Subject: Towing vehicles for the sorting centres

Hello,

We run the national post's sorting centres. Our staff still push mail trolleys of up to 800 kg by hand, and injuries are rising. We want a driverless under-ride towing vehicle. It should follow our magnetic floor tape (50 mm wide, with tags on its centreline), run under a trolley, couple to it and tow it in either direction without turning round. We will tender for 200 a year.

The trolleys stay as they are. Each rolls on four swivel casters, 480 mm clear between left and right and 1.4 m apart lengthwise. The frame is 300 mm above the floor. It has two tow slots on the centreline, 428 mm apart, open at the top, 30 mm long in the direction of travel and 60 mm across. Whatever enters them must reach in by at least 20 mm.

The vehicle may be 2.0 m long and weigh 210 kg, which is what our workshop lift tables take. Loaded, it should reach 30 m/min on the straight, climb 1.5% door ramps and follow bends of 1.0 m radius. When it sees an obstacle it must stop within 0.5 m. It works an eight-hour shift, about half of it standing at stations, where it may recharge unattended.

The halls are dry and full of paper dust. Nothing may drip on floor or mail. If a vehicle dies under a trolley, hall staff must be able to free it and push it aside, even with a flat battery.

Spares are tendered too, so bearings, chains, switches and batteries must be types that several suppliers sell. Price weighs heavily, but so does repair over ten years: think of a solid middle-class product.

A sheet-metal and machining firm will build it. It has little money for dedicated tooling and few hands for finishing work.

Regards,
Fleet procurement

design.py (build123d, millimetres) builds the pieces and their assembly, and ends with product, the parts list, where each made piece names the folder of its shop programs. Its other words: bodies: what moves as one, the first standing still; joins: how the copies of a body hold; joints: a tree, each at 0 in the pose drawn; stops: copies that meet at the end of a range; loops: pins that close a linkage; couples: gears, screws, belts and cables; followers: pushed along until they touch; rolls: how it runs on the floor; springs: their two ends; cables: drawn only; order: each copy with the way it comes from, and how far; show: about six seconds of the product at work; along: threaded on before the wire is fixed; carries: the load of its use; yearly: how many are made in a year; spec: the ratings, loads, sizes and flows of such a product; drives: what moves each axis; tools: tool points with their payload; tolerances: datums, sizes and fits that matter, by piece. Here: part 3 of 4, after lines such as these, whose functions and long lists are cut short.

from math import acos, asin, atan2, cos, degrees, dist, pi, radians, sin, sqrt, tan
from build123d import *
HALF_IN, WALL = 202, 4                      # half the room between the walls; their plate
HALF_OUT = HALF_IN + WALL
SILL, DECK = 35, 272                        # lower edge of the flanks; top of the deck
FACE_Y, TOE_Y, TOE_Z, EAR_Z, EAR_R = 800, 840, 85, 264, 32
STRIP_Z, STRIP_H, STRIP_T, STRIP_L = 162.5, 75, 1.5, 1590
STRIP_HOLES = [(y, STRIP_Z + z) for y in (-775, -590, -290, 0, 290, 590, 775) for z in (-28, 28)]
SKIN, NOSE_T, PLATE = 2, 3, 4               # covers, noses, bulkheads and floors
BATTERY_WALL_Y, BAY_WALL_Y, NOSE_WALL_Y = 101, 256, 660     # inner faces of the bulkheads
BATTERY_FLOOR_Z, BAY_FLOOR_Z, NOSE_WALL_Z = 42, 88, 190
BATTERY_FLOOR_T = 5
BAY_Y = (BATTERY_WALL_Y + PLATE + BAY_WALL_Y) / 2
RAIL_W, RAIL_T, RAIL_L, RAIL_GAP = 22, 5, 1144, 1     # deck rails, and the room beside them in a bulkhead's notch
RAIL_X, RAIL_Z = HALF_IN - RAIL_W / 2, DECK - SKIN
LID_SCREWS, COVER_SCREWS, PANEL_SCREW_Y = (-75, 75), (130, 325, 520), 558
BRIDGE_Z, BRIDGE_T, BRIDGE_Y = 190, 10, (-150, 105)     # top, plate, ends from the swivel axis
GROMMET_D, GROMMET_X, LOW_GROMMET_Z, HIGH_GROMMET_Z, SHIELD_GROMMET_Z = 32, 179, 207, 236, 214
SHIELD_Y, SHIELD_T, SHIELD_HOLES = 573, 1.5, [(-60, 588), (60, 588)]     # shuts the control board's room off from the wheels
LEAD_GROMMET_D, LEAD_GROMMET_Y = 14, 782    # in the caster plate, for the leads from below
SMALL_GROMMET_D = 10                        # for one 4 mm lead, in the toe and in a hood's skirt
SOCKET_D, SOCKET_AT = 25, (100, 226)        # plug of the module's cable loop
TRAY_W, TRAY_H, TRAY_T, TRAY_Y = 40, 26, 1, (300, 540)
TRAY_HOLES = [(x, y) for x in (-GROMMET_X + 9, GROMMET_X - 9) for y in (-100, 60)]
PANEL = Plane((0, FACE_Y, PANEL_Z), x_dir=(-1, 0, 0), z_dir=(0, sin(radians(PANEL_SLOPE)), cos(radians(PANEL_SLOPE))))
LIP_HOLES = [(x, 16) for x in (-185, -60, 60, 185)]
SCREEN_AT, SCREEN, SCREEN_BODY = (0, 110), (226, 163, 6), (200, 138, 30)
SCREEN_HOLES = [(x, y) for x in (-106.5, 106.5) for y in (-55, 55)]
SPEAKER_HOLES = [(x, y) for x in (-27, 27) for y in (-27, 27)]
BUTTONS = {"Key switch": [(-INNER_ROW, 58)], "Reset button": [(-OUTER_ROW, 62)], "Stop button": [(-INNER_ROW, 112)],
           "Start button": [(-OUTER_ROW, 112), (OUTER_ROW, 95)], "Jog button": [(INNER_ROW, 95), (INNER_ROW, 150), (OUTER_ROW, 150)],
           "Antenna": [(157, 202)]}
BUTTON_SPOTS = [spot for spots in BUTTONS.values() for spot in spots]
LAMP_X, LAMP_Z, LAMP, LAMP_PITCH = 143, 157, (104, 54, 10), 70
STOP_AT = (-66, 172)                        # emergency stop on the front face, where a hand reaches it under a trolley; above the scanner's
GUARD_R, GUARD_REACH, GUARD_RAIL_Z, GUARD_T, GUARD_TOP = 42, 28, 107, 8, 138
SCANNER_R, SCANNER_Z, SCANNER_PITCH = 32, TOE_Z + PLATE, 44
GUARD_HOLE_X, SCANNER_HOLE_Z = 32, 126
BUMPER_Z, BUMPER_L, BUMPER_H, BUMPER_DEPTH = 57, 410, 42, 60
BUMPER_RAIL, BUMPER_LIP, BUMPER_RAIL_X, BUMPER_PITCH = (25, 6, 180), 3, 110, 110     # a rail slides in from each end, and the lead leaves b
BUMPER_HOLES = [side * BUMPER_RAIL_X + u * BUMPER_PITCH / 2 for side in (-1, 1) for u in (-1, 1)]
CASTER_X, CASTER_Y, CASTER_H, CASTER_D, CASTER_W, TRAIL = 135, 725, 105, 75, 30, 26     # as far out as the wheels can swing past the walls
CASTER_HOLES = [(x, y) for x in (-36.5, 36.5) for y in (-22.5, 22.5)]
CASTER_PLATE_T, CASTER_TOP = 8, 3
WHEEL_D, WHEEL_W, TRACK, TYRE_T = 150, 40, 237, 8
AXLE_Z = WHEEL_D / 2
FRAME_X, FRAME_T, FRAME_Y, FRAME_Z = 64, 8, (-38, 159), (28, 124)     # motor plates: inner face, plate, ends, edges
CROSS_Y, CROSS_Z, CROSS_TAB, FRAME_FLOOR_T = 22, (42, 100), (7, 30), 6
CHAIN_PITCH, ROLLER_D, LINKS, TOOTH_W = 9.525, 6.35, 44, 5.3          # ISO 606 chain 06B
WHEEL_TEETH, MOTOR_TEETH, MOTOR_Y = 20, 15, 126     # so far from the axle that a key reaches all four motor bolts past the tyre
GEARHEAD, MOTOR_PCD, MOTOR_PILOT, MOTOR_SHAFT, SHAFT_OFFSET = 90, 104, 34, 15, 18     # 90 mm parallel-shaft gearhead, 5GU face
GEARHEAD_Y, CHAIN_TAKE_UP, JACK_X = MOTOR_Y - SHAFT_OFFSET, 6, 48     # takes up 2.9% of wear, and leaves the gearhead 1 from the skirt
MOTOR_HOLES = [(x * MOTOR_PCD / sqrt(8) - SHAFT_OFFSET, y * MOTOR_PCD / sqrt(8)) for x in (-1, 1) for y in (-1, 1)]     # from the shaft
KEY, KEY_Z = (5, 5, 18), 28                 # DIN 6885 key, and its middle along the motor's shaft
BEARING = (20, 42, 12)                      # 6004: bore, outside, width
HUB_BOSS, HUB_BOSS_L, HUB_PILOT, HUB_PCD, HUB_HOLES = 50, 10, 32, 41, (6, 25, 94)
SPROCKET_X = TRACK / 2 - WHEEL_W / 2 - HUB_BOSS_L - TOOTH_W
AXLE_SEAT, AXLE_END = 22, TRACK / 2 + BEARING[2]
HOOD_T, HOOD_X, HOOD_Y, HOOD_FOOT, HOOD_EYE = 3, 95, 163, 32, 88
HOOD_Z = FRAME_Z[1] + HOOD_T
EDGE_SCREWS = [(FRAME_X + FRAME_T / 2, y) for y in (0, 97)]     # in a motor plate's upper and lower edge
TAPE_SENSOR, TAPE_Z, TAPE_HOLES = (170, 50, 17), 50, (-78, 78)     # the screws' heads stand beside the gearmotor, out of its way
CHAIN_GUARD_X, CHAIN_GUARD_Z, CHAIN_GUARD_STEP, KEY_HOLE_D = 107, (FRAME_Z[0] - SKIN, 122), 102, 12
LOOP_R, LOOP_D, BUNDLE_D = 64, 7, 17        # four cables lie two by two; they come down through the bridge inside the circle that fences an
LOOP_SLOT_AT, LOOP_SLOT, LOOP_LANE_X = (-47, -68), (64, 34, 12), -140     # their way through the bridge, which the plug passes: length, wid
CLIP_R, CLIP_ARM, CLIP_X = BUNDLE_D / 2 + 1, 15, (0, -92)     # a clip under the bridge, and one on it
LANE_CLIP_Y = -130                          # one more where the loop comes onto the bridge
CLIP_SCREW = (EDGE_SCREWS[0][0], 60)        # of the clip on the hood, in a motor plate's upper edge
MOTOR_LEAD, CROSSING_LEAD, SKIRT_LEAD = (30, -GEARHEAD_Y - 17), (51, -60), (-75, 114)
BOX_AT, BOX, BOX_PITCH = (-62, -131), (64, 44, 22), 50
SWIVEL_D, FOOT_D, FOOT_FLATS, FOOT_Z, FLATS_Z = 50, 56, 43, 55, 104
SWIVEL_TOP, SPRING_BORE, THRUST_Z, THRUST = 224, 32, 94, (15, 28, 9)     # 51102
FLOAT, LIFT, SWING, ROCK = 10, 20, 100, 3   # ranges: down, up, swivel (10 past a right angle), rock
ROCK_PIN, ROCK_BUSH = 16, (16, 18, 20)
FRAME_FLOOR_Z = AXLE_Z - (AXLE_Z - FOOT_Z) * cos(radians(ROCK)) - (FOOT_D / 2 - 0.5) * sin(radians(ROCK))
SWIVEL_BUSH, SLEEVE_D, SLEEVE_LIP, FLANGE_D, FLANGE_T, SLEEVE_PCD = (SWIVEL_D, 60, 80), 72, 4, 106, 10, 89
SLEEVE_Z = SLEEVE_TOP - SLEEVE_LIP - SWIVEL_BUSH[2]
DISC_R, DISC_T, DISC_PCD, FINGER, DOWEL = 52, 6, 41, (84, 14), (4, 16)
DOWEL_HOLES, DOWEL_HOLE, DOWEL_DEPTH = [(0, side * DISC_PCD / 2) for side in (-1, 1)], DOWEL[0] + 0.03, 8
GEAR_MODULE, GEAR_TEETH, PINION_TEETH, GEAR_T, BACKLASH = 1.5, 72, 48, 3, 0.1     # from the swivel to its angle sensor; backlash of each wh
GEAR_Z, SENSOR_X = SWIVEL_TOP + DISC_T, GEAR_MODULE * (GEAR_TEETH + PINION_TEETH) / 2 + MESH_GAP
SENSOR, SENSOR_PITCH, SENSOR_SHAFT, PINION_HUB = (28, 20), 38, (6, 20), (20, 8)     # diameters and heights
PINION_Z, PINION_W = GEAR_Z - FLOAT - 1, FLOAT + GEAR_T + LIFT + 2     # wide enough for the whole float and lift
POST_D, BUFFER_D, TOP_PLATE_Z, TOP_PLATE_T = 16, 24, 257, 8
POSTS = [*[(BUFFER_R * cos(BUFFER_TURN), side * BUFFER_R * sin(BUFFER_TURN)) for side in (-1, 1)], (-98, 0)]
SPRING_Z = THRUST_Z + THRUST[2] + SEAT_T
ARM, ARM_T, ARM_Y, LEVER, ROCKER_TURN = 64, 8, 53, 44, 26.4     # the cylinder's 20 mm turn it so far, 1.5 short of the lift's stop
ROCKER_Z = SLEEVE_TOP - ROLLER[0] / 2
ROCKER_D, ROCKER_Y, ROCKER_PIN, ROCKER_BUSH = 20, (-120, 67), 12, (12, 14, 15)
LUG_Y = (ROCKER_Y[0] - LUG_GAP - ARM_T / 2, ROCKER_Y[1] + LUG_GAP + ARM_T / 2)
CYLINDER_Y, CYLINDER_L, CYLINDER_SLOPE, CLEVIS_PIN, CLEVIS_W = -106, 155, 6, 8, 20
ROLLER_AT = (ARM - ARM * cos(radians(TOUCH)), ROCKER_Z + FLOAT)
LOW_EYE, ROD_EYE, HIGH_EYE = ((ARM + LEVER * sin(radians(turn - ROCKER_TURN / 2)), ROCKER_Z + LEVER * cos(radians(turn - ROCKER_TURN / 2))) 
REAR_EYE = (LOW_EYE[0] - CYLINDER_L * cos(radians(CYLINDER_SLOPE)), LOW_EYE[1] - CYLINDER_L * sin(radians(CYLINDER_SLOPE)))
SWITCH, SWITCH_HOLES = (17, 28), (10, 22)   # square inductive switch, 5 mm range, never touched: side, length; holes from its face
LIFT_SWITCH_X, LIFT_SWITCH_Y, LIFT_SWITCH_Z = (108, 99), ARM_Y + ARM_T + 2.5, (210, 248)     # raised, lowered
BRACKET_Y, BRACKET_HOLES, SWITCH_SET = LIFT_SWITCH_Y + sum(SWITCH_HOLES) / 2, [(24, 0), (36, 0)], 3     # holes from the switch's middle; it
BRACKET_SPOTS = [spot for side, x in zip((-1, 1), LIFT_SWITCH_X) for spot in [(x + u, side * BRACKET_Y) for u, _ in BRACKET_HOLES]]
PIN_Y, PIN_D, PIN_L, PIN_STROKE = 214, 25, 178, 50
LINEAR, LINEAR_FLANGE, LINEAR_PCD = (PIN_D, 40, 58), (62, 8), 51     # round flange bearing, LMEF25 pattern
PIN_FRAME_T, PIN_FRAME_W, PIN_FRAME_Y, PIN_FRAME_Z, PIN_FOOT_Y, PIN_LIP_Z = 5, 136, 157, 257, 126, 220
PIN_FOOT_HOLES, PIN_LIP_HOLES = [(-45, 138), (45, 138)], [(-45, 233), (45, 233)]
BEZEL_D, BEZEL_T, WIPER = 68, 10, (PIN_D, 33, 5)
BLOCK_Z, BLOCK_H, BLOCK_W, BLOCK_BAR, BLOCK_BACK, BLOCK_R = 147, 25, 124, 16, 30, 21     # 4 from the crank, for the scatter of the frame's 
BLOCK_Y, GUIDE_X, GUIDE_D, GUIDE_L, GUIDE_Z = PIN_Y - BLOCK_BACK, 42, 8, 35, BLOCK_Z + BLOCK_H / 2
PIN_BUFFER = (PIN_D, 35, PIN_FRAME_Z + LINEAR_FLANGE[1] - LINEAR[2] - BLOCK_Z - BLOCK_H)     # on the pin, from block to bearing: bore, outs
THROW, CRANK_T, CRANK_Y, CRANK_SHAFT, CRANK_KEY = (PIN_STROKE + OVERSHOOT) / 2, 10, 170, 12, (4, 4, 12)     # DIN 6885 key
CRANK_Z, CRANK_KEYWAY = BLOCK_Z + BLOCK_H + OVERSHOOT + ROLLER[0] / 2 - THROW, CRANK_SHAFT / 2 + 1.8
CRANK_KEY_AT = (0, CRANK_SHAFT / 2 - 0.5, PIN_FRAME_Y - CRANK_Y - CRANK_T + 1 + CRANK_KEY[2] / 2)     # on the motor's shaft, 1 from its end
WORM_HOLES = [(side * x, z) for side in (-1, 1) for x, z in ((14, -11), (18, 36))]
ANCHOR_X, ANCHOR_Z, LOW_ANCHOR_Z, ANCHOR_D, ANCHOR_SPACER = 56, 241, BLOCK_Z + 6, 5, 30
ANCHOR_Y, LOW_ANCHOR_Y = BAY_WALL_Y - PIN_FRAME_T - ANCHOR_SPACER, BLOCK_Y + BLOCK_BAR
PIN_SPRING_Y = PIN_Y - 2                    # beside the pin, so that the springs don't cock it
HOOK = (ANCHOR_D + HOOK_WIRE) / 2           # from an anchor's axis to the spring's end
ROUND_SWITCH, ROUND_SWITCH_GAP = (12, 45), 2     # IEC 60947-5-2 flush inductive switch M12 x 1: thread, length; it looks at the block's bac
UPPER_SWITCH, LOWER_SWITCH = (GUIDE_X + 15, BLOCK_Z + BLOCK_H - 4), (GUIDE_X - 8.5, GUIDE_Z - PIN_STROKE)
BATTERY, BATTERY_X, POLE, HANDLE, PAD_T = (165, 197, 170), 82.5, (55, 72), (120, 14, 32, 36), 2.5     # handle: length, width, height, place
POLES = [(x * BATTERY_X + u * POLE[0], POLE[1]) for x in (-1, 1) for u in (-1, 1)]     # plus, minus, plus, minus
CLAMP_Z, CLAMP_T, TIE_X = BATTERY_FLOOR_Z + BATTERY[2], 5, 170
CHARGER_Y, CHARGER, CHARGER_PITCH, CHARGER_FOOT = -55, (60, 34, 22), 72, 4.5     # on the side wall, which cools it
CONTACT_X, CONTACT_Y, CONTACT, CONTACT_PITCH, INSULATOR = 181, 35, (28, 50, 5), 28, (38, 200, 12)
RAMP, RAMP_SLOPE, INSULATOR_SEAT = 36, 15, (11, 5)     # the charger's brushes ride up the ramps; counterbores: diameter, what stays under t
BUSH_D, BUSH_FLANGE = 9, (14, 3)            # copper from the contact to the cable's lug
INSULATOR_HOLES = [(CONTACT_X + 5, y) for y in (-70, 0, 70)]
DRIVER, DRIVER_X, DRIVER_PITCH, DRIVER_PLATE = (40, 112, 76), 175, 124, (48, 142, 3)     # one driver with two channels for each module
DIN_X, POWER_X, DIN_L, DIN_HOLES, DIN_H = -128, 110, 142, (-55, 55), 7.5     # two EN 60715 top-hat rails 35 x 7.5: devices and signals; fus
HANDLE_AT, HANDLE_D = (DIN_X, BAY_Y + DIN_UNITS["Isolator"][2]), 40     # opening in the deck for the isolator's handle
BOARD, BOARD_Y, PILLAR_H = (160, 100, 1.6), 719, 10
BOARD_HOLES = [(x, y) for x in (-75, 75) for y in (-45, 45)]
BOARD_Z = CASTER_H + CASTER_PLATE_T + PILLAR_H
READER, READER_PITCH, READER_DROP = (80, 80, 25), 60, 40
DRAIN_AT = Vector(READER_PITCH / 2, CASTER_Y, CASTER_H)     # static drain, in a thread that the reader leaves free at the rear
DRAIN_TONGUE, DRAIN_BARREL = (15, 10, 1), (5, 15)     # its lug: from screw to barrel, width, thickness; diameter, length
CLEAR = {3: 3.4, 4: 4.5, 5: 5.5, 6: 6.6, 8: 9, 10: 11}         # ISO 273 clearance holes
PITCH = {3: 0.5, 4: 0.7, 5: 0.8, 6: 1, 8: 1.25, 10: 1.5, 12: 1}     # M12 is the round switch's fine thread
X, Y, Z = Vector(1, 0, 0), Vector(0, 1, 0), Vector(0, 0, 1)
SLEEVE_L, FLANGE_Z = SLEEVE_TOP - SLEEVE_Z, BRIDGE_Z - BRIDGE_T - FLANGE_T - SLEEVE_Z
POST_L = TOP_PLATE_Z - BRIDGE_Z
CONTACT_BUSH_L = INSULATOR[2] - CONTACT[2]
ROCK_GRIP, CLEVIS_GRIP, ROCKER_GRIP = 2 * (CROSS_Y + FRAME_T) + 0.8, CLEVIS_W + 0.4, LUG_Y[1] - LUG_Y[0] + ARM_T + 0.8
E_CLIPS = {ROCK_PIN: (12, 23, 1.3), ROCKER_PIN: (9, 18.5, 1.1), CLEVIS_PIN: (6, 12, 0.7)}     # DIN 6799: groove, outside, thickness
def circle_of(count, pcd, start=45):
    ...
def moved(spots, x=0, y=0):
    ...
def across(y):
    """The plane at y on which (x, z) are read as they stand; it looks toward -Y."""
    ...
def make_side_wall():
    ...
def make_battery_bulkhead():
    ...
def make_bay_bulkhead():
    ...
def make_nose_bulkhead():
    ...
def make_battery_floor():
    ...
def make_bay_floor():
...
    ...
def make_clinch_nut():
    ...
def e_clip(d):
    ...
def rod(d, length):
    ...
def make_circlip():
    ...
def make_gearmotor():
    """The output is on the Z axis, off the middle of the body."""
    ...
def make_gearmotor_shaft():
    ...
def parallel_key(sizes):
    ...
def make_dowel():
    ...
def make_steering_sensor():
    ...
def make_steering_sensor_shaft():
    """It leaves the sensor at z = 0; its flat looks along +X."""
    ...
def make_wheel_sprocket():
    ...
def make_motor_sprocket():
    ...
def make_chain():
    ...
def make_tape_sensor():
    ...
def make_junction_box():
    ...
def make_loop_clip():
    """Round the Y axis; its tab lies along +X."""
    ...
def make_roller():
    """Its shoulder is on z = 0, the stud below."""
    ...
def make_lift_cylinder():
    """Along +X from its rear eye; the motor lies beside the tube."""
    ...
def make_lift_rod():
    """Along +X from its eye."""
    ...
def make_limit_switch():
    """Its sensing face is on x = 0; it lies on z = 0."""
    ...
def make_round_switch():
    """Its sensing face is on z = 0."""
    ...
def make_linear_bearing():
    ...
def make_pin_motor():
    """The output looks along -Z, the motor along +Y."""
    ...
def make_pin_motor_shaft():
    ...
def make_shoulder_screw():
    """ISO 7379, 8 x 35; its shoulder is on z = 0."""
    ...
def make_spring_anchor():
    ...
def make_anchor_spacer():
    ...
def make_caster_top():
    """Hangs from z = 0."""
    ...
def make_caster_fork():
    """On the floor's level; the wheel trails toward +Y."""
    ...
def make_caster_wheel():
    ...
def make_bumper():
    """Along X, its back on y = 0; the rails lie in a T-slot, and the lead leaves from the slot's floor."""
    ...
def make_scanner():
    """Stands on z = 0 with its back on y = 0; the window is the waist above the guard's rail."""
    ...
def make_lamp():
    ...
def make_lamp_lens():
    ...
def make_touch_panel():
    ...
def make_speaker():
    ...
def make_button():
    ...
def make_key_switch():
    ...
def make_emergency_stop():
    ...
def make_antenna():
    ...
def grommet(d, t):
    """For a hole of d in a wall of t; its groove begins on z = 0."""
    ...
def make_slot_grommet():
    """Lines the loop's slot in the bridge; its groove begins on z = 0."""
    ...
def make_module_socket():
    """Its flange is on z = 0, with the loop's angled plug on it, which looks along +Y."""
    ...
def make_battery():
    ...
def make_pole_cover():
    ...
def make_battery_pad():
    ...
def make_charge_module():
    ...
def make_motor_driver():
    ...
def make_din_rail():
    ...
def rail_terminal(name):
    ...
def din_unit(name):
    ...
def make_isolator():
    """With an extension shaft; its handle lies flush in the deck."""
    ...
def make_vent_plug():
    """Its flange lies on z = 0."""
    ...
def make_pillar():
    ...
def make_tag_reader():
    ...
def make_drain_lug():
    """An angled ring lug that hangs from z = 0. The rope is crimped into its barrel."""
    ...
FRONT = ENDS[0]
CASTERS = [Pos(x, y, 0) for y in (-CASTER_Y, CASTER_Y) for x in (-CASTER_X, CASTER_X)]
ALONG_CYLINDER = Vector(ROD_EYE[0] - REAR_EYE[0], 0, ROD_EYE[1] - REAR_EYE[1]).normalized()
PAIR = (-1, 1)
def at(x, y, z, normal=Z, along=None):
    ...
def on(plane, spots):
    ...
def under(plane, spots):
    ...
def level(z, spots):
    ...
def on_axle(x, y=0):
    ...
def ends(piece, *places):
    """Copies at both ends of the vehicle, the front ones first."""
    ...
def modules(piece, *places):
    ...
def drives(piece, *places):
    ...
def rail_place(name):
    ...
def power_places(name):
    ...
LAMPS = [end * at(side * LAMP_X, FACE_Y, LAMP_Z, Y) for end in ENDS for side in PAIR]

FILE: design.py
LIFT_SWITCHES = [at(x + SWITCH[0] / 2, side * LIFT_SWITCH_Y, z, -X, side * Y) for side, x, z in zip(PAIR, LIFT_SWITCH_X, LIFT_SWITCH_Z)]
LOOP_CLIPS = [at(CLIP_X[0], -LOOP_R, BRIDGE_Z - BRIDGE_T - CLIP_R, Z, -Y), at(CLIP_X[1], -LOOP_R, BRIDGE_Z + CLIP_R, -Z, Y),
              at(LOOP_LANE_X, LANE_CLIP_Y, BRIDGE_Z + CLIP_R, -Z, X)]
HOOD_CLIP = at(-CLIP_SCREW[0] - CLIP_ARM, -CLIP_SCREW[1], HOOD_Z + SKIN + CLIP_R, -Z)
CLIP_SEAT = at(CLIP_ARM, 0, CLIP_R - 1.5, -Z)
SENSOR_TOP = Pos(SENSOR_X, 0, BRIDGE_Z + SENSOR[1])
CHARGER_AT = at(HALF_IN, CHARGER_Y, STRIP_Z, -X)
LOWER_SWITCH_AT = at(LOWER_SWITCH[0], PIN_FRAME_Y, LOWER_SWITCH[1], -Y, -X)
UPPER_SWITCH_AT = at(UPPER_SWITCH[0], BLOCK_Y - ROUND_SWITCH_GAP, UPPER_SWITCH[1], -Y)
CLEVIS_PINS = [at(x, CYLINDER_Y - CLEVIS_W / 2, z, Y) for x, z in (REAR_EYE, ROD_EYE)]
ROCKER_PIN_AT = at(ARM, LUG_Y[0] - ARM_T / 2, ROCKER_Z, Y)
ROCK_PIN_AT = at(0, -CROSS_Y - FRAME_T, AXLE_Z, Y)
PIN_MOTOR_AT = at(0, PIN_FRAME_Y, CRANK_Z, -Y)
CONTACT_SPOTS = [(CONTACT_X, side * CONTACT_Y + u * CONTACT_PITCH / 2) for side in PAIR for u in PAIR]
INSULATOR_Z = BATTERY_FLOOR_Z - BATTERY_FLOOR_T     # its back
CONTACT_Z, LUG_Z = INSULATOR_Z - CONTACT_BUSH_L, INSULATOR_Z + BUSH_FLANGE[1]
BEZEL_Z = PIN_FRAME_Z + LINEAR_FLANGE[1]

if __name__ == "__main__":
    m4x6, m4x8, m4x10, m4x12, m5x8, m5x10, m5x12 = (screw(7380, m, length) for m, length in ((4, 6), (4, 8), (4, 10), (4, 12), (5, 8), (5, 10), (5, 12)))
    button, lamp, lens, switch, roller, m3x20 = make_button(), make_lamp(), make_lamp_lens(), make_limit_switch(), make_roller(), screw(4762, 3, 20)
    caster_top, caster_fork, caster_wheel, caster_bolt = make_caster_top(), make_caster_fork(), make_caster_wheel(), screw(4017, 8, 12)
    contact, contact_screw, contact_bush, lock_nut, m4_nut = make_charge_contact(), screw(10642, 5, 25), make_contact_bush(), nut(5, 8, 6.2), nut(4, 7, 3.2)
    battery, pole_cover = make_battery(), make_pole_cover()
    assembly = Compound(children=[
        *ends(make_side_wall(), Plane.YZ.offset(HALF_IN).location),  # Side wall
        *ends(make_battery_bulkhead(), across(BATTERY_WALL_Y + PLATE).location),  # Battery bulkhead
        *ends(make_bay_bulkhead(), across(BAY_WALL_Y + PLATE).location),  # Bay bulkhead
        *ends(make_nose_bulkhead(), across(NOSE_WALL_Y + PLATE).location),  # Nose bulkhead
        Pos(0, 0, BATTERY_FLOOR_Z - BATTERY_FLOOR_T) * make_battery_floor(),  # Battery floor-1
        *ends(make_bay_floor(), Pos(0, BAY_Y, BAY_FLOOR_Z - PLATE)),  # Bay floor
        *modules(make_bridge(), Pos(0, 0, BRIDGE_Z - BRIDGE_T)),  # Bridge
        *modules(make_rocker_lug(), *[at(ARM, y + ARM_T / 2, BRIDGE_Z, -Y) for y in LUG_Y]),  # Rocker lug
        *modules(make_cylinder_lug(), at(REAR_EYE[0], CYLINDER_Y + ARM_T / 2, BRIDGE_Z, -Y)),  # Cylinder lug
        *modules(make_post(), *level(BRIDGE_Z, POSTS)),  # Post
        *ends(make_caster_plate(), Pos(0, CASTER_Y, CASTER_H)),  # Caster plate
        *ends(make_deck_rail(), Pos(RAIL_X, 0, RAIL_Z - RAIL_T)),  # Deck rail
        *ends(make_nose()),  # Nose
        *ends(make_scanner_shelf(), Pos(0, FACE_Y, TOE_Z)),  # Scanner shelf
        *ends(make_scanner_rail(), Pos(0, FACE_Y, GUARD_RAIL_Z)),  # Scanner rail

        *ends(make_side_strip(), Plane.YZ.offset(HALF_OUT).location),  # Side strip
        *ends(m4x6, *on(Plane.YZ.offset(HALF_OUT + STRIP_T), STRIP_HOLES)),  # Strip screw
        *ends(make_deck_cover(), Pos(0, 0, RAIL_Z)),  # Deck cover
        Pos(0, 0, RAIL_Z) * make_battery_lid(),  # Battery lid-1
        *ends(m5x8, *level(DECK, [(side * RAIL_X, y) for y in (LID_SCREWS[1], *COVER_SCREWS, PANEL_SCREW_Y) for side in PAIR])),  # Deck screw
        *ends(make_control_panel()),  # Control panel
        *ends(make_nose_shield()),  # Nose shield
        *ends(m5x8, *level(BRIDGE_Z + SHIELD_T, SHIELD_HOLES)),  # Shield screw
        *ends(make_clinch_nut(), *under(PANEL.offset(-SKIN - NOSE_T), LIP_HOLES)),  # Clinch nut
        *ends(m4x8, *on(PANEL, LIP_HOLES)),  # Panel screw
        FRONT * on(PANEL, [SCREEN_AT])[0] * make_touch_panel(),  # Touch panel-1
        *[FRONT * place * m4x6 for place in under(PANEL.offset(-SKIN), moved(SCREEN_HOLES, *SCREEN_AT))],  # Touch panel screw
        on(PANEL, [SCREEN_AT])[0] * make_speaker_panel(),  # Speaker panel-1
        *[place * m4x10 for place in on(PANEL.offset(SKIN), moved(SCREEN_HOLES, *SCREEN_AT))],  # Speaker panel screw
        *[place * m4_nut for place in under(PANEL.offset(-SKIN), moved(SCREEN_HOLES, *SCREEN_AT))],  # Speaker panel nut
        on(PANEL, [SCREEN_AT])[0] * make_speaker(),  # Speaker-1
        *[place * m4x8 for place in on(PANEL.offset(SKIN), moved(SPEAKER_HOLES, *SCREEN_AT))],  # Speaker screw
        *ends(make_key_switch(), *on(PANEL, BUTTONS["Key switch"])),  # Key switch
        *ends(button, *on(PANEL, BUTTONS["Reset button"])),  # Reset button
        *ends(button, *on(PANEL, BUTTONS["Stop button"])),  # Stop button
        *ends(button, *on(PANEL, BUTTONS["Start button"])),  # Start button
        *ends(button, *on(PANEL, BUTTONS["Jog button"])),  # Jog button
        *ends(make_emergency_stop(), at(STOP_AT[0], FACE_Y, STOP_AT[1], Y)),  # Emergency stop
        *ends(nut(22, 27, 5), at(STOP_AT[0], FACE_Y - NOSE_T, STOP_AT[1], -Y)),  # Stop nut
        *ends(make_antenna(), *on(PANEL, BUTTONS["Antenna"])),  # Antenna
        *ends(nut(22, 27, 5), *under(PANEL.offset(-SKIN), BUTTON_SPOTS)),  # Button nut
        *[place * lamp for place in LAMPS],  # Lamp
        LAMPS[0] * Pos(0, 0, LAMP[2] - 1) * lens,  # Lit lamp lens-1
        *[place * Pos(0, 0, LAMP[2] - 1) * lens for place in LAMPS[1:]],  # Lamp lens
        *ends(m4x10, *on(across(FACE_Y - NOSE_T), [(side * LAMP_X + u * LAMP_PITCH / 2, LAMP_Z) for side in PAIR for u in PAIR])),  # Lamp screw
        *ends(make_scanner(), Pos(0, FACE_Y, SCANNER_Z)),  # Scanner
        *ends(m4x8, *on(across(FACE_Y - NOSE_T), [(u * SCANNER_PITCH / 2, SCANNER_HOLE_Z) for u in PAIR])),  # Scanner screw
        *ends(make_scanner_hood(), Pos(0, FACE_Y, GUARD_TOP)),  # Scanner hood
        *ends(m4x10, *on(across(FACE_Y - NOSE_T), [(u * GUARD_HOLE_X, GUARD_TOP + GUARD_T / 2) for u in PAIR])),  # Scanner hood screw
        *ends(make_bumper(), Pos(0, TOE_Y, BUMPER_Z)),  # Bumper
        *ends(make_bumper_rail(), *[at(side * BUMPER_RAIL_X, TOE_Y, BUMPER_Z, Y) for side in PAIR]),  # Bumper rail
        *ends(grommet(SMALL_GROMMET_D, NOSE_T), at(0, TOE_Y - NOSE_T, BUMPER_Z, Y)),  # Toe grommet
        *ends(m5x12, *on(across(TOE_Y - NOSE_T), [(x, BUMPER_Z) for x in BUMPER_HOLES])),  # Bumper screw

        *[place * Pos(0, 0, CASTER_H) * caster_top for place in CASTERS],  # Caster top
        *[place * caster_fork for place in CASTERS],  # Caster fork
        *[place * at(0, TRAIL, CASTER_D / 2, X) * caster_wheel for place in CASTERS],  # Caster wheel
        *[place * at(x, y, CASTER_H - CASTER_TOP, -Z) * caster_bolt for place in CASTERS for x, y in CASTER_HOLES],  # Caster bolt

        *drives(make_motor_plate(), Plane.YZ.offset(FRAME_X).location),  # Motor plate
        *drives(make_cross_plate(), across(CROSS_Y + FRAME_T).location),  # Cross plate
        *modules(make_frame_floor(), Pos(0, 0, FRAME_FLOOR_Z - FRAME_FLOOR_T)),  # Frame floor
        *drives(make_stub_axle(), on_axle(FRAME_X)),  # Stub axle
        *drives(make_axle_spacer(), on_axle(FRAME_X + FRAME_T)),  # Axle spacer
        *drives(ring(BEARING[0], 27, BEARING[2]), on_axle(TRACK / 2 - BEARING[2]), on_axle(TRACK / 2)),  # Wheel bearing inner ring
        *drives(ring(27.1, *BEARING[1:]), on_axle(TRACK / 2 - BEARING[2]), on_axle(TRACK / 2)),  # Wheel bearing outer ring
        *drives(make_circlip(), on_axle(AXLE_END)),  # Hub circlip
        *drives(make_end_washer(), on_axle(AXLE_END)),  # End washer
        *drives(screw(4017, 10, 20), on_axle(AXLE_END + PLATE)),  # Axle bolt
        *drives(make_wheel_hub(), on_axle(TRACK / 2)),  # Wheel hub
        *drives(make_tyre(), on_axle(TRACK / 2)),  # Tyre
        *drives(make_wheel_sprocket(), on_axle(SPROCKET_X)),  # Wheel sprocket
        *drives(m5x12, *[at(SPROCKET_X, y, AXLE_Z + z, -X) for y, z in circle_of(4, HUB_PCD)]),  # Sprocket screw
        *drives(make_gearmotor(), on_axle(FRAME_X, MOTOR_Y)),  # Gearmotor
        *drives(make_gearmotor_shaft(), on_axle(FRAME_X, MOTOR_Y)),  # Gearmotor shaft
        *drives(ring(6.4, 12, 1.6), *on(Plane.YZ.offset(FRAME_X + FRAME_T), moved(MOTOR_HOLES, MOTOR_Y, AXLE_Z))),  # Motor washer
        *drives(screw(4762, 6, 20), *on(Plane.YZ.offset(FRAME_X + FRAME_T + 1.6), moved(MOTOR_HOLES, MOTOR_Y, AXLE_Z))),  # Motor bolt
        *drives(screw(4017, 6, 45), at(JACK_X, GEARHEAD_Y - GEARHEAD / 2 - 4, AXLE_Z, Y)),  # Jack bolt
        *drives(nut(6, 10, 5.2), at(JACK_X, CROSS_Y + FRAME_T, AXLE_Z, Y)),  # Jack nut
        *drives(parallel_key(KEY), on_axle(FRAME_X, MOTOR_Y) * Pos(0, MOTOR_SHAFT / 2 - 0.5, KEY_Z)),  # Key
        *drives(make_motor_sprocket(), on_axle(SPROCKET_X, MOTOR_Y)),  # Motor sprocket
        *drives(screw(4026, 5, 8), at(SPROCKET_X + 14, MOTOR_Y + MOTOR_SHAFT / 2 + 8, AXLE_Z, Y)),  # Sprocket set screw
        *drives(make_chain(), on_axle(SPROCKET_X + TOOTH_W / 2)),  # Chain
        *modules(make_module_hood()),  # Module hood
        *drives(make_loop_fence()),  # Loop fence
        *drives(m4x12, *level(HOOD_Z + SKIN, EDGE_SCREWS)),  # Hood screw
        *modules(make_loop_slide(), Pos(0, 0, HOOD_Z + SKIN)),  # Loop slide
        *modules(grommet(SMALL_GROMMET_D, HOOD_T), at(SKIRT_LEAD[0], HOOD_Y - HOOD_T, SKIRT_LEAD[1], Y)),  # Skirt grommet
        *modules(make_loop_clip(), HOOD_CLIP),  # Hood clip
        *modules(screw(7380, 4, 16), HOOD_CLIP * CLIP_SEAT),  # Hood clip screw
        *drives(make_chain_guard()),  # Chain guard
        *drives(m4x12, *under(Plane.XY.offset(CHAIN_GUARD_Z[0]), EDGE_SCREWS)),  # Chain guard screw
        *drives(make_tape_sensor(), at(0, HOOD_Y, TAPE_Z, Y)),  # Tape sensor
        *drives(m4x10, *on(across(HOOD_Y - HOOD_T), [(x, TAPE_Z) for x in TAPE_HOLES])),  # Tape sensor screw
        *modules(make_junction_box(), Pos(*BOX_AT, HOOD_Z)),  # Junction box
        *modules(m4x8, *[at(BOX_AT[0] + u * BOX_PITCH / 2, BOX_AT[1], FRAME_Z[1], -Z) for u in PAIR]),  # Junction box screw

        *modules(make_swivel_shaft()),  # Swivel shaft

        *drives(ring(*ROCK_BUSH), at(0, FOOT_FLATS / 2, AXLE_Z, -Y)),  # Rock bush
        *modules(make_rock_pin(), ROCK_PIN_AT),  # Rock pin
        *modules(e_clip(ROCK_PIN), ROCK_PIN_AT * Pos(0, 0, ROCK_GRIP) * Rot(0, 0, 90)),  # Rock pin clip
        *modules(make_sleeve(), Pos(0, 0, SLEEVE_Z)),  # Sleeve
        *modules(ring(*SWIVEL_BUSH), Pos(0, 0, SLEEVE_Z)),  # Swivel bush
        *modules(screw(7380, 8, 20), *under(Plane.XY.offset(SLEEVE_Z + FLANGE_Z), circle_of(4, SLEEVE_PCD))),  # Sleeve screw
        *modules(make_lift_disc(), Pos(0, 0, SWIVEL_TOP)),  # Lift disc
        *modules(make_dowel(), *level(GEAR_Z + GEAR_T - DOWEL[1], DOWEL_HOLES)),  # Disc dowel
        *modules(make_steering_gear(), Pos(0, 0, GEAR_Z)),  # Steering gear
        *modules(screw(7380, 4, 20), *level(GEAR_Z + GEAR_T, circle_of(4, DISC_PCD))),  # Disc screw
        *modules(make_steering_sensor(), Pos(SENSOR_X, 0, BRIDGE_Z)),  # Steering sensor
        *modules(make_steering_sensor_shaft(), SENSOR_TOP),  # Steering sensor shaft
        *modules(m4x10, *level(BRIDGE_Z + 3, [(SENSOR_X, side * SENSOR_PITCH / 2) for side in PAIR])),  # Steering sensor screw
        *modules(make_sensor_pinion(), Pos(SENSOR_X, 0, PINION_Z)),  # Sensor pinion
        *modules(screw(4026, 4, 8), at(SENSOR_X + SENSOR_SHAFT[0] / 2 - 0.5 + 8, 0, PINION_Z - PINION_HUB[1] / 2, X)),  # Pinion set screw
        *modules(ring(*THRUST), Pos(0, 0, THRUST_Z)),  # Thrust bearing
        *modules(make_spring_seat(), Pos(0, 0, THRUST_Z + THRUST[2]), at(0, 0, TOP_PLATE_Z, -Z)),  # Spring seat
        *modules(make_suspension_spring(), Pos(0, 0, SPRING_Z)),  # Suspension spring
        *modules(ring(POST_D, BUFFER_D, POST_L), *level(BRIDGE_Z, POSTS[:2])),  # Swivel buffer
        *modules(make_top_plate(), Pos(0, 0, TOP_PLATE_Z)),  # Top plate
        *modules(screw(10642, 8, 45), *level(TOP_PLATE_Z + TOP_PLATE_T, POSTS)),  # Post screw

        *modules(make_rocker_tube(), at(ARM, ROCKER_Y[0], ROCKER_Z, Y)),  # Rocker tube
        *modules(make_lift_arm(), *[at(ARM, y, ROCKER_Z, Y, (ROLLER_AT[0] - ARM, 0, FLOAT)) for y in (-ARM_Y - ARM_T, ARM_Y)]),  # Lift arm
        *modules(make_rocker_lever(), at(ARM, CYLINDER_Y - ARM_T / 2, ROCKER_Z, Y, (ROD_EYE[0] - ARM, 0, ROD_EYE[1] - ROCKER_Z))),  # Rocker lever
        *modules(ring(*ROCKER_BUSH), at(ARM, ROCKER_Y[0], ROCKER_Z, Y), at(ARM, ROCKER_Y[1], ROCKER_Z, -Y)),  # Rocker bush
        *modules(roller, *[at(ROLLER_AT[0], side * ARM_Y, ROLLER_AT[1], -side * Y) for side in PAIR]),  # Lift roller
        *modules(nut(6, 10, 3), *[at(ROLLER_AT[0], side * (ARM_Y + ARM_T), ROLLER_AT[1], side * Y) for side in PAIR]),  # Lift roller nut
        *modules(make_rocker_pin(), ROCKER_PIN_AT),  # Rocker pin
        *modules(e_clip(ROCKER_PIN), *[ROCKER_PIN_AT * Pos(0, 0, z) * Rot(0, 0, 90) for z in (-E_CLIPS[ROCKER_PIN][2], ROCKER_GRIP)]),  # Rocker pin clip
        *modules(make_lift_cylinder(), at(REAR_EYE[0], CYLINDER_Y, REAR_EYE[1], -Y, ALONG_CYLINDER)),  # Lift cylinder
        *modules(make_lift_rod(), at(ROD_EYE[0], CYLINDER_Y, ROD_EYE[1], -Y, -ALONG_CYLINDER)),  # Lift cylinder rod
        *modules(make_clevis_pin(), *CLEVIS_PINS),  # Clevis pin
        *modules(e_clip(CLEVIS_PIN), *[place * Pos(0, 0, CLEVIS_GRIP) * Rot(0, 0, 90) for place in CLEVIS_PINS]),  # Clevis pin clip
        *modules(make_switch_bracket(), *[Pos(x, side * BRACKET_Y, 0) for side, x in zip(PAIR, LIFT_SWITCH_X)]),  # Switch bracket
        *modules(m5x12, *level(BRIDGE_Z + NOSE_T, BRACKET_SPOTS)),  # Bracket screw
        *modules(switch, *LIFT_SWITCHES),  # Lift limit switch
        *modules(screw(4762, 3, 25), *[place * Pos(u, 0, SWITCH[0]) for place in LIFT_SWITCHES for u in SWITCH_HOLES]),  # Lift switch screw
        *modules(ring(3.2, 7, 0.5), *[place * at(u, 0, -NOSE_T, -Z) for place in LIFT_SWITCHES for u in SWITCH_HOLES]),  # Lift switch washer
        *modules(nut(3, 5.5, 2.4), *[place * at(u, 0, -NOSE_T - 0.5, -Z) for place in LIFT_SWITCHES for u in SWITCH_HOLES]),  # Lift switch nut

        *ends(make_pin_frame()),  # Pin frame
        *ends(m5x10, *under(Plane.XY.offset(BAY_FLOOR_Z - PLATE), PIN_FOOT_HOLES), *under(across(BAY_WALL_Y + PLATE), PIN_LIP_HOLES)),  # Pin frame screw
        *ends(make_linear_bearing(), Pos(0, PIN_Y, PIN_FRAME_Z)),  # Linear bearing
        *ends(ring(*WIPER), Pos(0, PIN_Y, BEZEL_Z)),  # Wiper
        *ends(make_pin_bezel(), Pos(0, PIN_Y, BEZEL_Z)),  # Pin bezel
        *ends(screw(10642, 5, 25), *level(BEZEL_Z + BEZEL_T, moved(circle_of(4, LINEAR_PCD), y=PIN_Y))),  # Bezel screw
        *ends(make_tow_pin(), Pos(0, PIN_Y, BLOCK_Z)),  # Tow pin
        *ends(make_pin_block(), Pos(0, PIN_Y, BLOCK_Z)),  # Pin block
        *ends(ring(*PIN_BUFFER), Pos(0, PIN_Y, BLOCK_Z + BLOCK_H)),  # Pin buffer
        *ends(screw(4026, 8, 8), at(0, PIN_Y + PIN_D / 2 + 8, GUIDE_Z, Y)),  # Block set screw
        *ends(make_shoulder_screw(), *[at(side * GUIDE_X, BLOCK_Y, GUIDE_Z, -Y) for side in PAIR]),  # Shoulder screw
        *ends(make_spring_anchor(), *[at(side * ANCHOR_X, y, z, way) for y, z, way in ((LOW_ANCHOR_Y, LOW_ANCHOR_Z, Y), (ANCHOR_Y, ANCHOR_Z, -Y)) for side in PAIR]),  # Spring anchor
        *ends(make_anchor_spacer(), *[at(side * ANCHOR_X, ANCHOR_Y + ANCHOR_SPACER, ANCHOR_Z, -Y) for side in PAIR]),  # Anchor spacer
        *ends(make_pin_spring(), *[Pos(side * ANCHOR_X, PIN_SPRING_Y, LOW_ANCHOR_Z - HOOK) for side in PAIR]),  # Pin spring
        *ends(make_pin_motor(), PIN_MOTOR_AT),  # Pin motor
        *ends(make_pin_motor_shaft(), PIN_MOTOR_AT),  # Pin motor shaft
        *ends(m4x12, *under(across(PIN_FRAME_Y + PIN_FRAME_T), moved(WORM_HOLES, y=CRANK_Z))),  # Pin motor screw
        *ends(make_crank(), at(0, CRANK_Y, CRANK_Z, Y, Z)),  # Crank
        *ends(parallel_key(CRANK_KEY), PIN_MOTOR_AT * Pos(*CRANK_KEY_AT)),  # Crank key
        *ends(screw(4026, 5, 6), at(0, CRANK_Y + CRANK_T / 2, CRANK_Z - CRANK_SHAFT / 2 - 6, -Z)),  # Crank set screw
        *ends(roller, at(0, CRANK_Y + CRANK_T, CRANK_Z + THROW, Y)),  # Crank roller
        *ends(nut(6, 10, 3), at(0, CRANK_Y, CRANK_Z + THROW, -Y)),  # Crank roller nut
        *ends(switch, LOWER_SWITCH_AT),  # Pin limit switch
        *ends(m3x20, *[LOWER_SWITCH_AT * Pos(u, 0, SWITCH[0]) for u in SWITCH_HOLES]),  # Pin switch screw
        *ends(make_round_switch(), UPPER_SWITCH_AT),  # Pin top switch
        *ends(nut(ROUND_SWITCH[0], 17, 4), at(UPPER_SWITCH[0], PIN_FRAME_Y, UPPER_SWITCH[1], -Y, Z)),  # Top switch nut

        *[Pos(side * BATTERY_X, 0, BATTERY_FLOOR_Z) * battery for side in PAIR],  # Battery
        *[place * pole_cover for place in level(CLAMP_Z, POLES)],  # Pole cover
        Pos(0, 0, CLAMP_Z) * make_battery_clamp(),  # Battery clamp-1
        *ends(rod(5, 190), Pos(TIE_X, 0, BATTERY_FLOOR_Z - BATTERY_FLOOR_T + 190)),  # Tie rod
        *ends(ring(5.1, 2 * (TIE_X - BATTERY[0]), BATTERY[2]), Pos(TIE_X, 0, BATTERY_FLOOR_Z)),  # Tie rod sleeve
        *ends(make_battery_pad(), at(0, BATTERY_WALL_Y, BATTERY_FLOOR_Z + BATTERY[2] / 2, -Y)),  # Battery pad
        *ends(lock_nut, Pos(TIE_X, 0, CLAMP_Z + CLAMP_T)),  # Tie rod nut
        at(CONTACT_X, 0, INSULATOR_Z, -Z) * make_contact_insulator(),  # Contact insulator-1
        *[place * m5x10 for place in under(Plane.XY.offset(INSULATOR_Z - INSULATOR_SEAT[1]), INSULATOR_HOLES)],  # Insulator screw
        *[at(CONTACT_X, side * CONTACT_Y, CONTACT_Z, -Z) * contact for side in PAIR],  # Charge contact
        *[place * contact_screw for place in under(Plane.XY.offset(CONTACT_Z - CONTACT[2]), CONTACT_SPOTS)],  # Contact screw
        *[place * contact_bush for place in level(CONTACT_Z, CONTACT_SPOTS)],  # Contact bush
        *[place * ring(5.3, 11, 1.2) for place in level(LUG_Z, CONTACT_SPOTS)],  # Lug washer
        *[place * lock_nut for place in level(LUG_Z + 1.2, CONTACT_SPOTS)],  # Lug nut
        CHARGER_AT * make_charge_module(),  # Charge module-1
        *[CHARGER_AT * Pos(u * CHARGER_PITCH / 2, 0, CHARGER_FOOT) * m4x8 for u in PAIR],  # Charge module screw
        *ends(make_driver_plate(), Pos(DRIVER_X, BAY_Y, BAY_FLOOR_Z)),  # Driver plate
        *ends(make_motor_driver(), Pos(DRIVER_X, BAY_Y, BAY_FLOOR_Z + DRIVER_PLATE[2])),  # Motor driver
        *ends(m4x10, *level(BAY_FLOOR_Z + DRIVER_PLATE[2] + 3, [(DRIVER_X, BAY_Y + side * DRIVER_PITCH / 2) for side in PAIR])),  # Driver screw
        *ends(make_din_rail(), *level(BAY_FLOOR_Z, [(DIN_X, BAY_Y), (POWER_X, BAY_Y)])),  # DIN rail
        *ends(m4x6, *level(BAY_FLOOR_Z + 1, [(x, BAY_Y + y) for x in (DIN_X, POWER_X) for y in DIN_HOLES])),  # Rail screw
        *ends(rail_terminal("Power terminal"), *power_places("Power terminal")),  # Power terminal
        *ends(rail_terminal("Fuse terminal"), *power_places("Fuse terminal")),  # Fuse terminal
        *ends(rail_terminal("End clamp"), *power_places("End clamp")),  # End clamp
        FRONT * rail_place("Safety relay") * din_unit("Safety relay"),  # Safety relay-1
        FRONT * rail_place("Converter") * din_unit("Converter"),  # Converter-1
        FRONT * rail_place("Radio") * din_unit("Radio"),  # Radio-1
        rail_place("Fuse holder") * din_unit("Fuse holder"),  # Fuse holder-1
        rail_place("Isolator") * make_isolator(),  # Isolator-1
        FRONT * Pos(*HANDLE_AT, DECK) * make_vent_plug(),  # Vent plug-1
        rail_place("Contactor") * din_unit("Contactor"),  # Contactor-1
        *ends(din_unit("Terminal block"), rail_place("Terminal block")),  # Terminal block
        *ends(grommet(GROMMET_D, PLATE), *[at(side * GROMMET_X, y, z, Y) for y, z in ((BATTERY_WALL_Y, HIGH_GROMMET_Z), (BAY_WALL_Y, LOW_GROMMET_Z)) for side in PAIR]),  # Grommet
        *ends(grommet(GROMMET_D, SHIELD_T), *[at(side * GROMMET_X, SHIELD_Y, SHIELD_GROMMET_Z, Y) for side in PAIR]),  # Shield grommet
        *ends(grommet(LEAD_GROMMET_D, CASTER_PLATE_T), Pos(0, LEAD_GROMMET_Y, CASTER_H)),  # Lead grommet
        *ends(make_module_socket(), at(SOCKET_AT[0], BAY_WALL_Y + PLATE, SOCKET_AT[1], Y, -Z)),  # Module socket
        *ends(nut(SOCKET_D, 30, 4), at(SOCKET_AT[0], BAY_WALL_Y, SOCKET_AT[1], -Y)),  # Socket nut
        *modules(make_loop_clip(), *LOOP_CLIPS),  # Loop clip
        *modules(m4x10, *[place * CLIP_SEAT for place in LOOP_CLIPS]),  # Loop clip screw
        *modules(make_slot_grommet(), Pos(*LOOP_SLOT_AT, BRIDGE_Z - BRIDGE_T)),  # Slot grommet
        *ends(make_cable_tray(), *level(BRIDGE_Z, [(side * GROMMET_X, sum(TRAY_Y) / 2) for side in PAIR])),  # Cable tray
        *modules(m5x8, *level(BRIDGE_Z + TRAY_T, TRAY_HOLES)),  # Tray screw
        *ends(make_pillar(), *level(BOARD_Z - PILLAR_H, moved(BOARD_HOLES, y=BOARD_Y))),  # Pillar
        *ends(make_control_board(), Pos(0, BOARD_Y, BOARD_Z)),  # Control board
        *ends(screw(7380, 3, 6), *level(BOARD_Z + BOARD[2], moved(BOARD_HOLES, y=BOARD_Y))),  # Board screw
        Pos(0, -CASTER_Y, CASTER_H - READER_DROP) * make_tag_reader(),  # Tag reader-1
        *[Pos(u * READER_PITCH / 2, -CASTER_Y, CASTER_H - READER_DROP) * ring(CLEAR[5], 12, READER_DROP) for u in PAIR],  # Reader spacer
        *[at(u * READER_PITCH / 2, -CASTER_Y, CASTER_H - READER_DROP - READER[2], -Z) * screw(4762, 5, 70) for u in PAIR],  # Reader screw
        Pos(DRAIN_AT) * make_drain_lug(),  # Drain lug-1
        at(*(DRAIN_AT - DRAIN_TONGUE[2] * Z), -Z) * m5x8,  # Drain screw-1
    ])


# ================================================================ the product
ORANGE, GREY, ZINC, BLACKED = "#f2571c paint", "#4b524f paint", "zinc steel", "blackened steel"
S235, DC01, C45, FREE_CUTTING, ALUMINIUM = "mild steel S235", "steel DC01", "steel C45", "free-cutting steel 11SMnPb30", "aluminium 5052-H32"
END_NAMES = ("front", "rear")
DRIVE_NAMES = ("front left", "front right", "rear right", "rear left")
CASTER_NAMES = ("front left", "front right", "rear left", "rear right")


def made(material, finish, *names):
    return {name: {"folder": name.lower().replace(" ", "_"), "material": material, "finish": finish} for name in names}


def standard(size, *names):
    return {name: {"bought": size} for name in names}


def unit(what, finish, grams, material="plastic", **more):
    return {"bought": what, "finish": finish, "grams": grams, "material": material, **more}


def thread(d, start, end, male=False, pitch=None):
    return {"male": male, "d": d, "pitch": pitch or PITCH[d], "from": list(start), "to": list(end)}


def tapped(d, spots, depth):
    return [thread(d, (x, y, 0), (x, y, depth)) for x, y in spots]


def device(what, finish, grams=35):
    return unit(what, finish, grams, threads=[thread(22, (0, 0, 0), (0, 0, -16), True, 1)])


GEARMOTOR = "brushless gear motor 24 V 120 W 3000 rpm 30:1 with Hall sensors and spring brake, 90 mm parallel-shaft gearhead"
PIN_MOTOR = "worm gear motor 24 V 30 W 15 rpm 8 N m, self-locking, 12 mm keyed shaft"
STEERING_SENSOR = "absolute Hall angle sensor 360 deg 5 V 0.1 W, two independent channels, 6 mm D shaft"
CYLINDER = "electric linear actuator 24 V 40 W 2000 N 4 mm/s, 20 mm stroke with end switches, self-locking, with hexagon socket for a hand drive"
CASTER, SIGNAL_LAMP = "swivel caster 75 mm polyurethane 120 kg", "LED signal lamp 24 V 3 W green and amber"
# Threads in bought units with plastic cases are brass inserts.
PIECES = {
    **made(S235, ORANGE, "Side wall", "Battery bulkhead", "Bay bulkhead", "Nose bulkhead", "Battery floor", "Bay floor", "Bridge", "Rocker lug", "Cylinder lug",
           "Caster plate", "Deck rail", "Nose", "Scanner shelf", "Scanner rail", "Scanner hood", "Post"),
    **made(DC01, ORANGE, "Control panel", "Deck cover", "Battery lid"),
    **made(DC01, GREY, "Side strip", "Speaker panel"),
    **made(S235, GREY, "Battery clamp"),
    **made(S235, ZINC, "Motor plate", "Cross plate", "Frame floor", "End washer", "Crank", "Top plate", "Rocker tube", "Lift arm", "Rocker lever",
           "Switch bracket", "Pin frame", "Steering gear"),
    **made(FREE_CUTTING, ZINC, "Axle spacer", "Spring seat", "Clevis pin", "Pin bezel"),
    **made(C45, "black paint", "Wheel hub"),
    **made(C45, BLACKED, "Sleeve", "Swivel shaft", "Rock pin", "Rocker pin", "Pin block", "Lift disc"),
    **made("alloy steel 42CrMo4", BLACKED, "Stub axle"),
    **made("hardened shaft steel", "chrome", "Tow pin"),
    **made(ALUMINIUM, "aluminium", "Module hood", "Chain guard", "Loop fence", "Driver plate"),
    **made("aluminium 6063-T6", "aluminium", "Bumper rail"),
    **made("galvanised steel DX51D", ZINC, "Cable tray", "Nose shield"),
    **made("spring steel", BLACKED, "Suspension spring", "Pin spring"),
    **made("acetal (POM)", "black plastic", "Sensor pinion"),
    **made("PET", "white plastic", "Loop slide"),
    **made("phenolic laminate", "#5a3a22 plastic", "Contact insulator"),
    **made("copper", "copper", "Charge contact", "Contact bush"),
    **made("rubber", "#8c2a1c plastic", "Tyre"),
    **made("FR4", "green plastic", "Control board"),
    **standard("ISO7380 M3x6", "Board screw"),
    **standard("ISO7380 M4x6", "Strip screw", "Touch panel screw", "Rail screw"),
    **standard("ISO7380 M4x8", "Panel screw", "Speaker screw", "Scanner screw", "Junction box screw", "Charge module screw"),
    **standard("ISO7380 M4x10", "Speaker panel screw", "Scanner hood screw", "Tape sensor screw", "Driver screw", "Lamp screw", "Steering sensor screw", "Loop clip screw"),
    **standard("ISO7380 M4x12", "Hood screw", "Chain guard screw", "Pin motor screw"), **standard("ISO7380 M4x16", "Hood clip screw"), **standard("ISO7380 M4x20", "Disc screw"),
    **standard("ISO7380 M5x8", "Deck screw", "Tray screw", "Shield screw", "Drain screw"),
    **standard("ISO7380 M5x12", "Bumper screw", "Sprocket screw", "Bracket screw"),
    **standard("ISO7380 M5x10", "Pin frame screw", "Insulator screw"), **standard("ISO7380 M8x20", "Sleeve screw"),
    **standard("ISO4762 M3x25", "Lift switch screw"), **standard("ISO7089 M3", "Lift switch washer"), **standard("ISO4032 M3", "Lift switch nut"),
    **standard("ISO4762 M3x20", "Pin switch screw"), **standard("ISO4762 M5x70", "Reader screw"), **standard("ISO4762 M6x20", "Motor bolt"),
    **standard("ISO10642 M5x25", "Contact screw", "Bezel screw"), **standard("ISO10642 M8x45", "Post screw"),
    **standard("ISO4017 M6x45", "Jack bolt"), **standard("ISO4017 M8x12", "Caster bolt"), **standard("ISO4017 M10x20", "Axle bolt"),
    **standard("ISO4026 M4x8", "Pinion set screw"), **standard("ISO4026 M5x6", "Crank set screw"), **standard("ISO4026 M5x8", "Sprocket set screw"),
    **standard("ISO4026 M8x8", "Block set screw"), **standard("ISO2338 4x16", "Disc dowel"),
    **standard("ISO4032 M4", "Speaker panel nut"), **standard("ISO4032 M6", "Jack nut"), **standard("ISO7040 M5", "Tie rod nut", "Lug nut"),
    **standard("ISO4035 M6", "Lift roller nut", "Crank roller nut"), **standard("CLINCH M4", "Clinch nut"),
    **standard("ISO7089 M6", "Motor washer"), **standard("ROD M5x190", "Tie rod"),
    **standard("DIN6799 12", "Rock pin clip"), **standard("DIN6799 9", "Rocker pin clip"), **standard("DIN6799 6", "Clevis pin clip"),
    **standard("BEARING 6004", "Wheel bearing inner ring", "Wheel bearing outer ring"),
    "Hub circlip": unit("internal circlip DIN 472 42 x 1.75", BLACKED, 5, "spring steel", flexible=True),
    "Gearmotor": unit(GEARMOTOR, "#2b2d30 paint", 3400, "aluminium", threads=tapped(6, MOTOR_HOLES, -14)),
    "Gearmotor shaft": unit(GEARMOTOR, "steel", 100, "steel"),
    "Key": unit("parallel key DIN 6885 B 5 x 5 x 18", "steel", 4, "steel"),
    "Crank key": unit("parallel key DIN 6885 B 4 x 4 x 12", "steel", 1, "steel"),
    "Lug washer": unit("conical spring washer DIN 6796 M5", ZINC, 1, "spring steel"),
    "Steering sensor": unit(STEERING_SENSOR, "black plastic", 25), "Steering sensor shaft": unit(STEERING_SENSOR, "steel", 7, "steel"),
    "Wheel sprocket": unit("plate sprocket 06B 20 teeth, hardened teeth, bored 32", BLACKED, 75, "steel"),
    "Motor sprocket": unit("sprocket 06B 15 teeth, hardened teeth, bore 15 with keyway", BLACKED, 120, "steel", threads=[thread(5, (16, 0, 14), (7.5, 0, 14))]),
    "Chain": unit(f"self-lubricating roller chain 06B {LINKS} links", "steel", 175, "steel"),
    "Tape sensor": unit("magnetic guide sensor 16 points 24 V 1 W RS-485", "#22406e plastic", 250, threads=tapped(4, [(x, 0) for x in TAPE_HOLES], 9)),
    "Junction box": unit("junction box with keyed sockets 24 V 2 x 15 A", "grey plastic", 90, threads=tapped(4, [(u * BOX_PITCH / 2, 0) for u in PAIR], 7)),
    "Rock bush": unit("dry plain bush 16 x 18 x 20", "bronze", 8, "bronze"),
    "Rocker bush": unit("dry plain bush 12 x 14 x 15", "bronze", 5, "bronze"),
    "Swivel bush": unit("graphite bronze bush 50 x 60 x 80", "bronze", 540, "bronze"),
    "Thrust bearing": unit("thrust ball bearing 51102", "steel", 23, "steel"),
    "Swivel buffer": unit("rubber sleeve NBR 16 x 24", "black rubber", 20, "rubber NBR"),
    **{name: unit("cam follower CF6", "steel", 19, "steel", threads=[thread(6, (0, 0, -8), (0, 0, -16), True)]) for name in ("Lift roller", "Crank roller")},
    "Lift cylinder": unit(CYLINDER, "aluminium", 850, "aluminium"),
    "Lift cylinder rod": unit(CYLINDER, "steel", 150, "steel"),
    **{name: unit("inductive proximity switch 17 mm square, 5 mm range, 24 V PNP", "#e0a010 plastic", 30) for name in ("Lift limit switch", "Pin limit switch")},
    "Pin top switch": unit("inductive proximity switch M12 x 1, flush, 4 mm range, 24 V PNP", "chrome", 25, "brass", threads=[thread(ROUND_SWITCH[0], (0, 0, ROUND_SWITCH[1]), (0, 0, 0), True)]),
    "Top switch nut": unit("lock nut M12 x 1", "chrome", 4, "brass", threads=[thread(ROUND_SWITCH[0], (0, 0, 0), (0, 0, 4))]),
    "Pin buffer": unit("polyurethane buffer sleeve 25 x 35 x 35, 95 Shore A", "#8c2a1c plastic", 20, "polyurethane"),
    "Linear bearing": unit("flanged linear plain bearing 25 x 40 x 58 with polymer liner", "aluminium", 150, "aluminium"),
    "Wiper": unit("rod wiper NBR 25 x 33 x 5", "black rubber", 3, "rubber NBR"),
    "Shoulder screw": unit("shoulder screw ISO 7379 8 x 35", BLACKED, 17, "steel", threads=[thread(6, (0, 0, 0), (0, 0, -11), True)]),
    "Spring anchor": unit("spring anchor post M5", "steel", 5, "steel", threads=[thread(5, (0, 0, 0), (0, 0, -6), True)]),
    "Anchor spacer": unit("hexagon spacer M5 x 30, 10 across flats", ZINC, 19, "steel",
                          threads=[thread(5, (0, 0, 0), (0, 0, -PIN_FRAME_T), True), thread(5, (0, 0, ANCHOR_SPACER), (0, 0, ANCHOR_SPACER - 10))]),
    "Pin motor": unit(PIN_MOTOR, "aluminium", 720, "zinc", threads=tapped(4, WORM_HOLES, 8)),
    "Pin motor shaft": unit(PIN_MOTOR, "steel", 45, "steel"),
    "Caster top": unit(CASTER, ZINC, 270, "steel"), "Caster fork": unit(CASTER, ZINC, 340, "steel"), "Caster wheel": unit(CASTER, "#8c2a1c plastic", 190, "polyurethane"),
    "Bumper": unit("safety edge bumper EPDM 24 V normally closed, two channels", "black rubber", 620, "rubber EPDM"),
    "Scanner": unit("laser obstacle scanner 180 deg 3 m 24 V 4 W, switched fields, with slow, stop and ready outputs", "black plastic", 250,
                    threads=[thread(4, (u * SCANNER_PITCH / 2, 0, SCANNER_HOLE_Z - SCANNER_Z), (u * SCANNER_PITCH / 2, 7, SCANNER_HOLE_Z - SCANNER_Z)) for u in PAIR]),
    "Lamp": unit(SIGNAL_LAMP, "#8d908e plastic", 60, threads=tapped(4, [(u * LAMP_PITCH / 2, 0) for u in PAIR], 8)),
    "Lamp lens": unit(SIGNAL_LAMP, "#b9bfbd plastic", 15, "PC"), "Lit lamp lens": unit(SIGNAL_LAMP, "#5cffa8 plastic", 15, "PC"),
    "Touch panel": unit("touch panel 7 inch 24 V 5 W RS-485", "#59615c plastic", 700, threads=tapped(4, SCREEN_HOLES, 5)),
    "Speaker": unit("voice alarm speaker 24 V 5 W RS-485", "black plastic", 150, threads=tapped(4, SPEAKER_HOLES, -6)),
    "Key switch": device("key switch 22 mm off - run - rescue, two normally open contacts, two positive-opening contacts closed only at run, 24 V 3 A", "chrome", 60),
    "Reset button": device("push button 22 mm amber 24 V 2 A", "#f0b030 plastic"), "Stop button": device("push button 22 mm red 24 V 2 A", "#a81812 plastic"),
    "Start button": device("push button 22 mm stainless 24 V 2 A", "chrome"), "Jog button": device("push button 22 mm black 24 V 2 A", "black plastic"),
    "Emergency stop": device("emergency stop button 22 mm, three normally closed contacts 24 V 3 A", "#d01c14 plastic", 60),
    "Antenna": device("puck antenna 2.4 GHz 22 mm", "#6c726e plastic"),
    **{name: unit("panel nut M22 x 1", "black plastic", 3, threads=[thread(22, (0, 0, 0), (0, 0, 5), pitch=1)]) for name in ("Button nut", "Stop nut")},
    "Battery": unit("sealed lead battery 12 V 38 Ah with carrying handles", "#26282b plastic", 12000),
    "Pole cover": unit("insulating cover for a battery pole", "black rubber", 5, "rubber", flexible=True),
    "Battery pad": unit("self-adhesive foam strip 3.5 x 40 x 300 with a polyethylene slide facing", "white plastic", 8, "foam"),
    "Tie rod sleeve": unit("rubber tube NBR 5 x 10", "black rubber", 12, "rubber NBR"),
    "Charge module": unit("ideal diode module 24 V 10 A 0.5 W with 15 A fuse and battery temperature cut-off", "aluminium", 90, "aluminium"),
    "Motor driver": unit("two-channel brushless motor driver 24 V 2 x 15 A with safe torque off, brake outputs and speed outputs, RS-485", "#1d1f22 paint", 480, "aluminium"),
    "DIN rail": unit("top-hat rail EN 60715 35 x 7.5", ZINC, 50, "steel"),
    "Safety relay": unit("configurable safety relay 24 V 4 W, four two-channel inputs, four analogue inputs, reset and feedback inputs, speed monitor", "#e6c416 plastic", 280),
    "Converter": unit("DC converter 24 V to 24 V 150 W, regulated, with remote on input and cut-off under 21 V", "aluminium", 450),
    "Radio": unit("radio modem 2.4 GHz 24 V 2 W RS-485", "#2c5aa0 plastic", 150),
    "Fuse holder": unit("fuse holder 14 x 51 with 50 A fuse", "light grey plastic", 110),
    "Isolator": unit("isolator switch 48 V 63 A with extension shaft and handle", "#c0281e plastic", 210),
    "Vent plug": unit("snap-in vent plug 40 mm", "black plastic", 4, "PA6"),
    "Contactor": unit("DC contactor 24 V coil 63 A with mirror contact and precharge stage", "dark grey plastic", 480),
    "Terminal block": unit("terminal block of ten three-level signal terminals, each 3.5 mm wide, 1.5 mm2, 24 V 10 A", "#8a8f94 plastic", 140),
    "Power terminal": unit("rail terminal 10 mm2 24 V 57 A, 10.2 mm wide", "#8a8f94 plastic", 28),
    "Fuse terminal": unit("rail terminal 6 mm2 24 V with blade fuse, 10 to 25 A, 8.2 mm wide", "black plastic", 22),
    "End clamp": unit("end clamp for a 35 mm rail, 5.2 mm wide", "light grey plastic", 4, "PA6"),
    "Grommet": unit("cable grommet 32 x 4", "black rubber", 4, "rubber"),
    "Shield grommet": unit("cable grommet 32 x 1.5", "black rubber", 3, "rubber"), "Lead grommet": unit("cable grommet 14 x 8", "black rubber", 2, "rubber"),
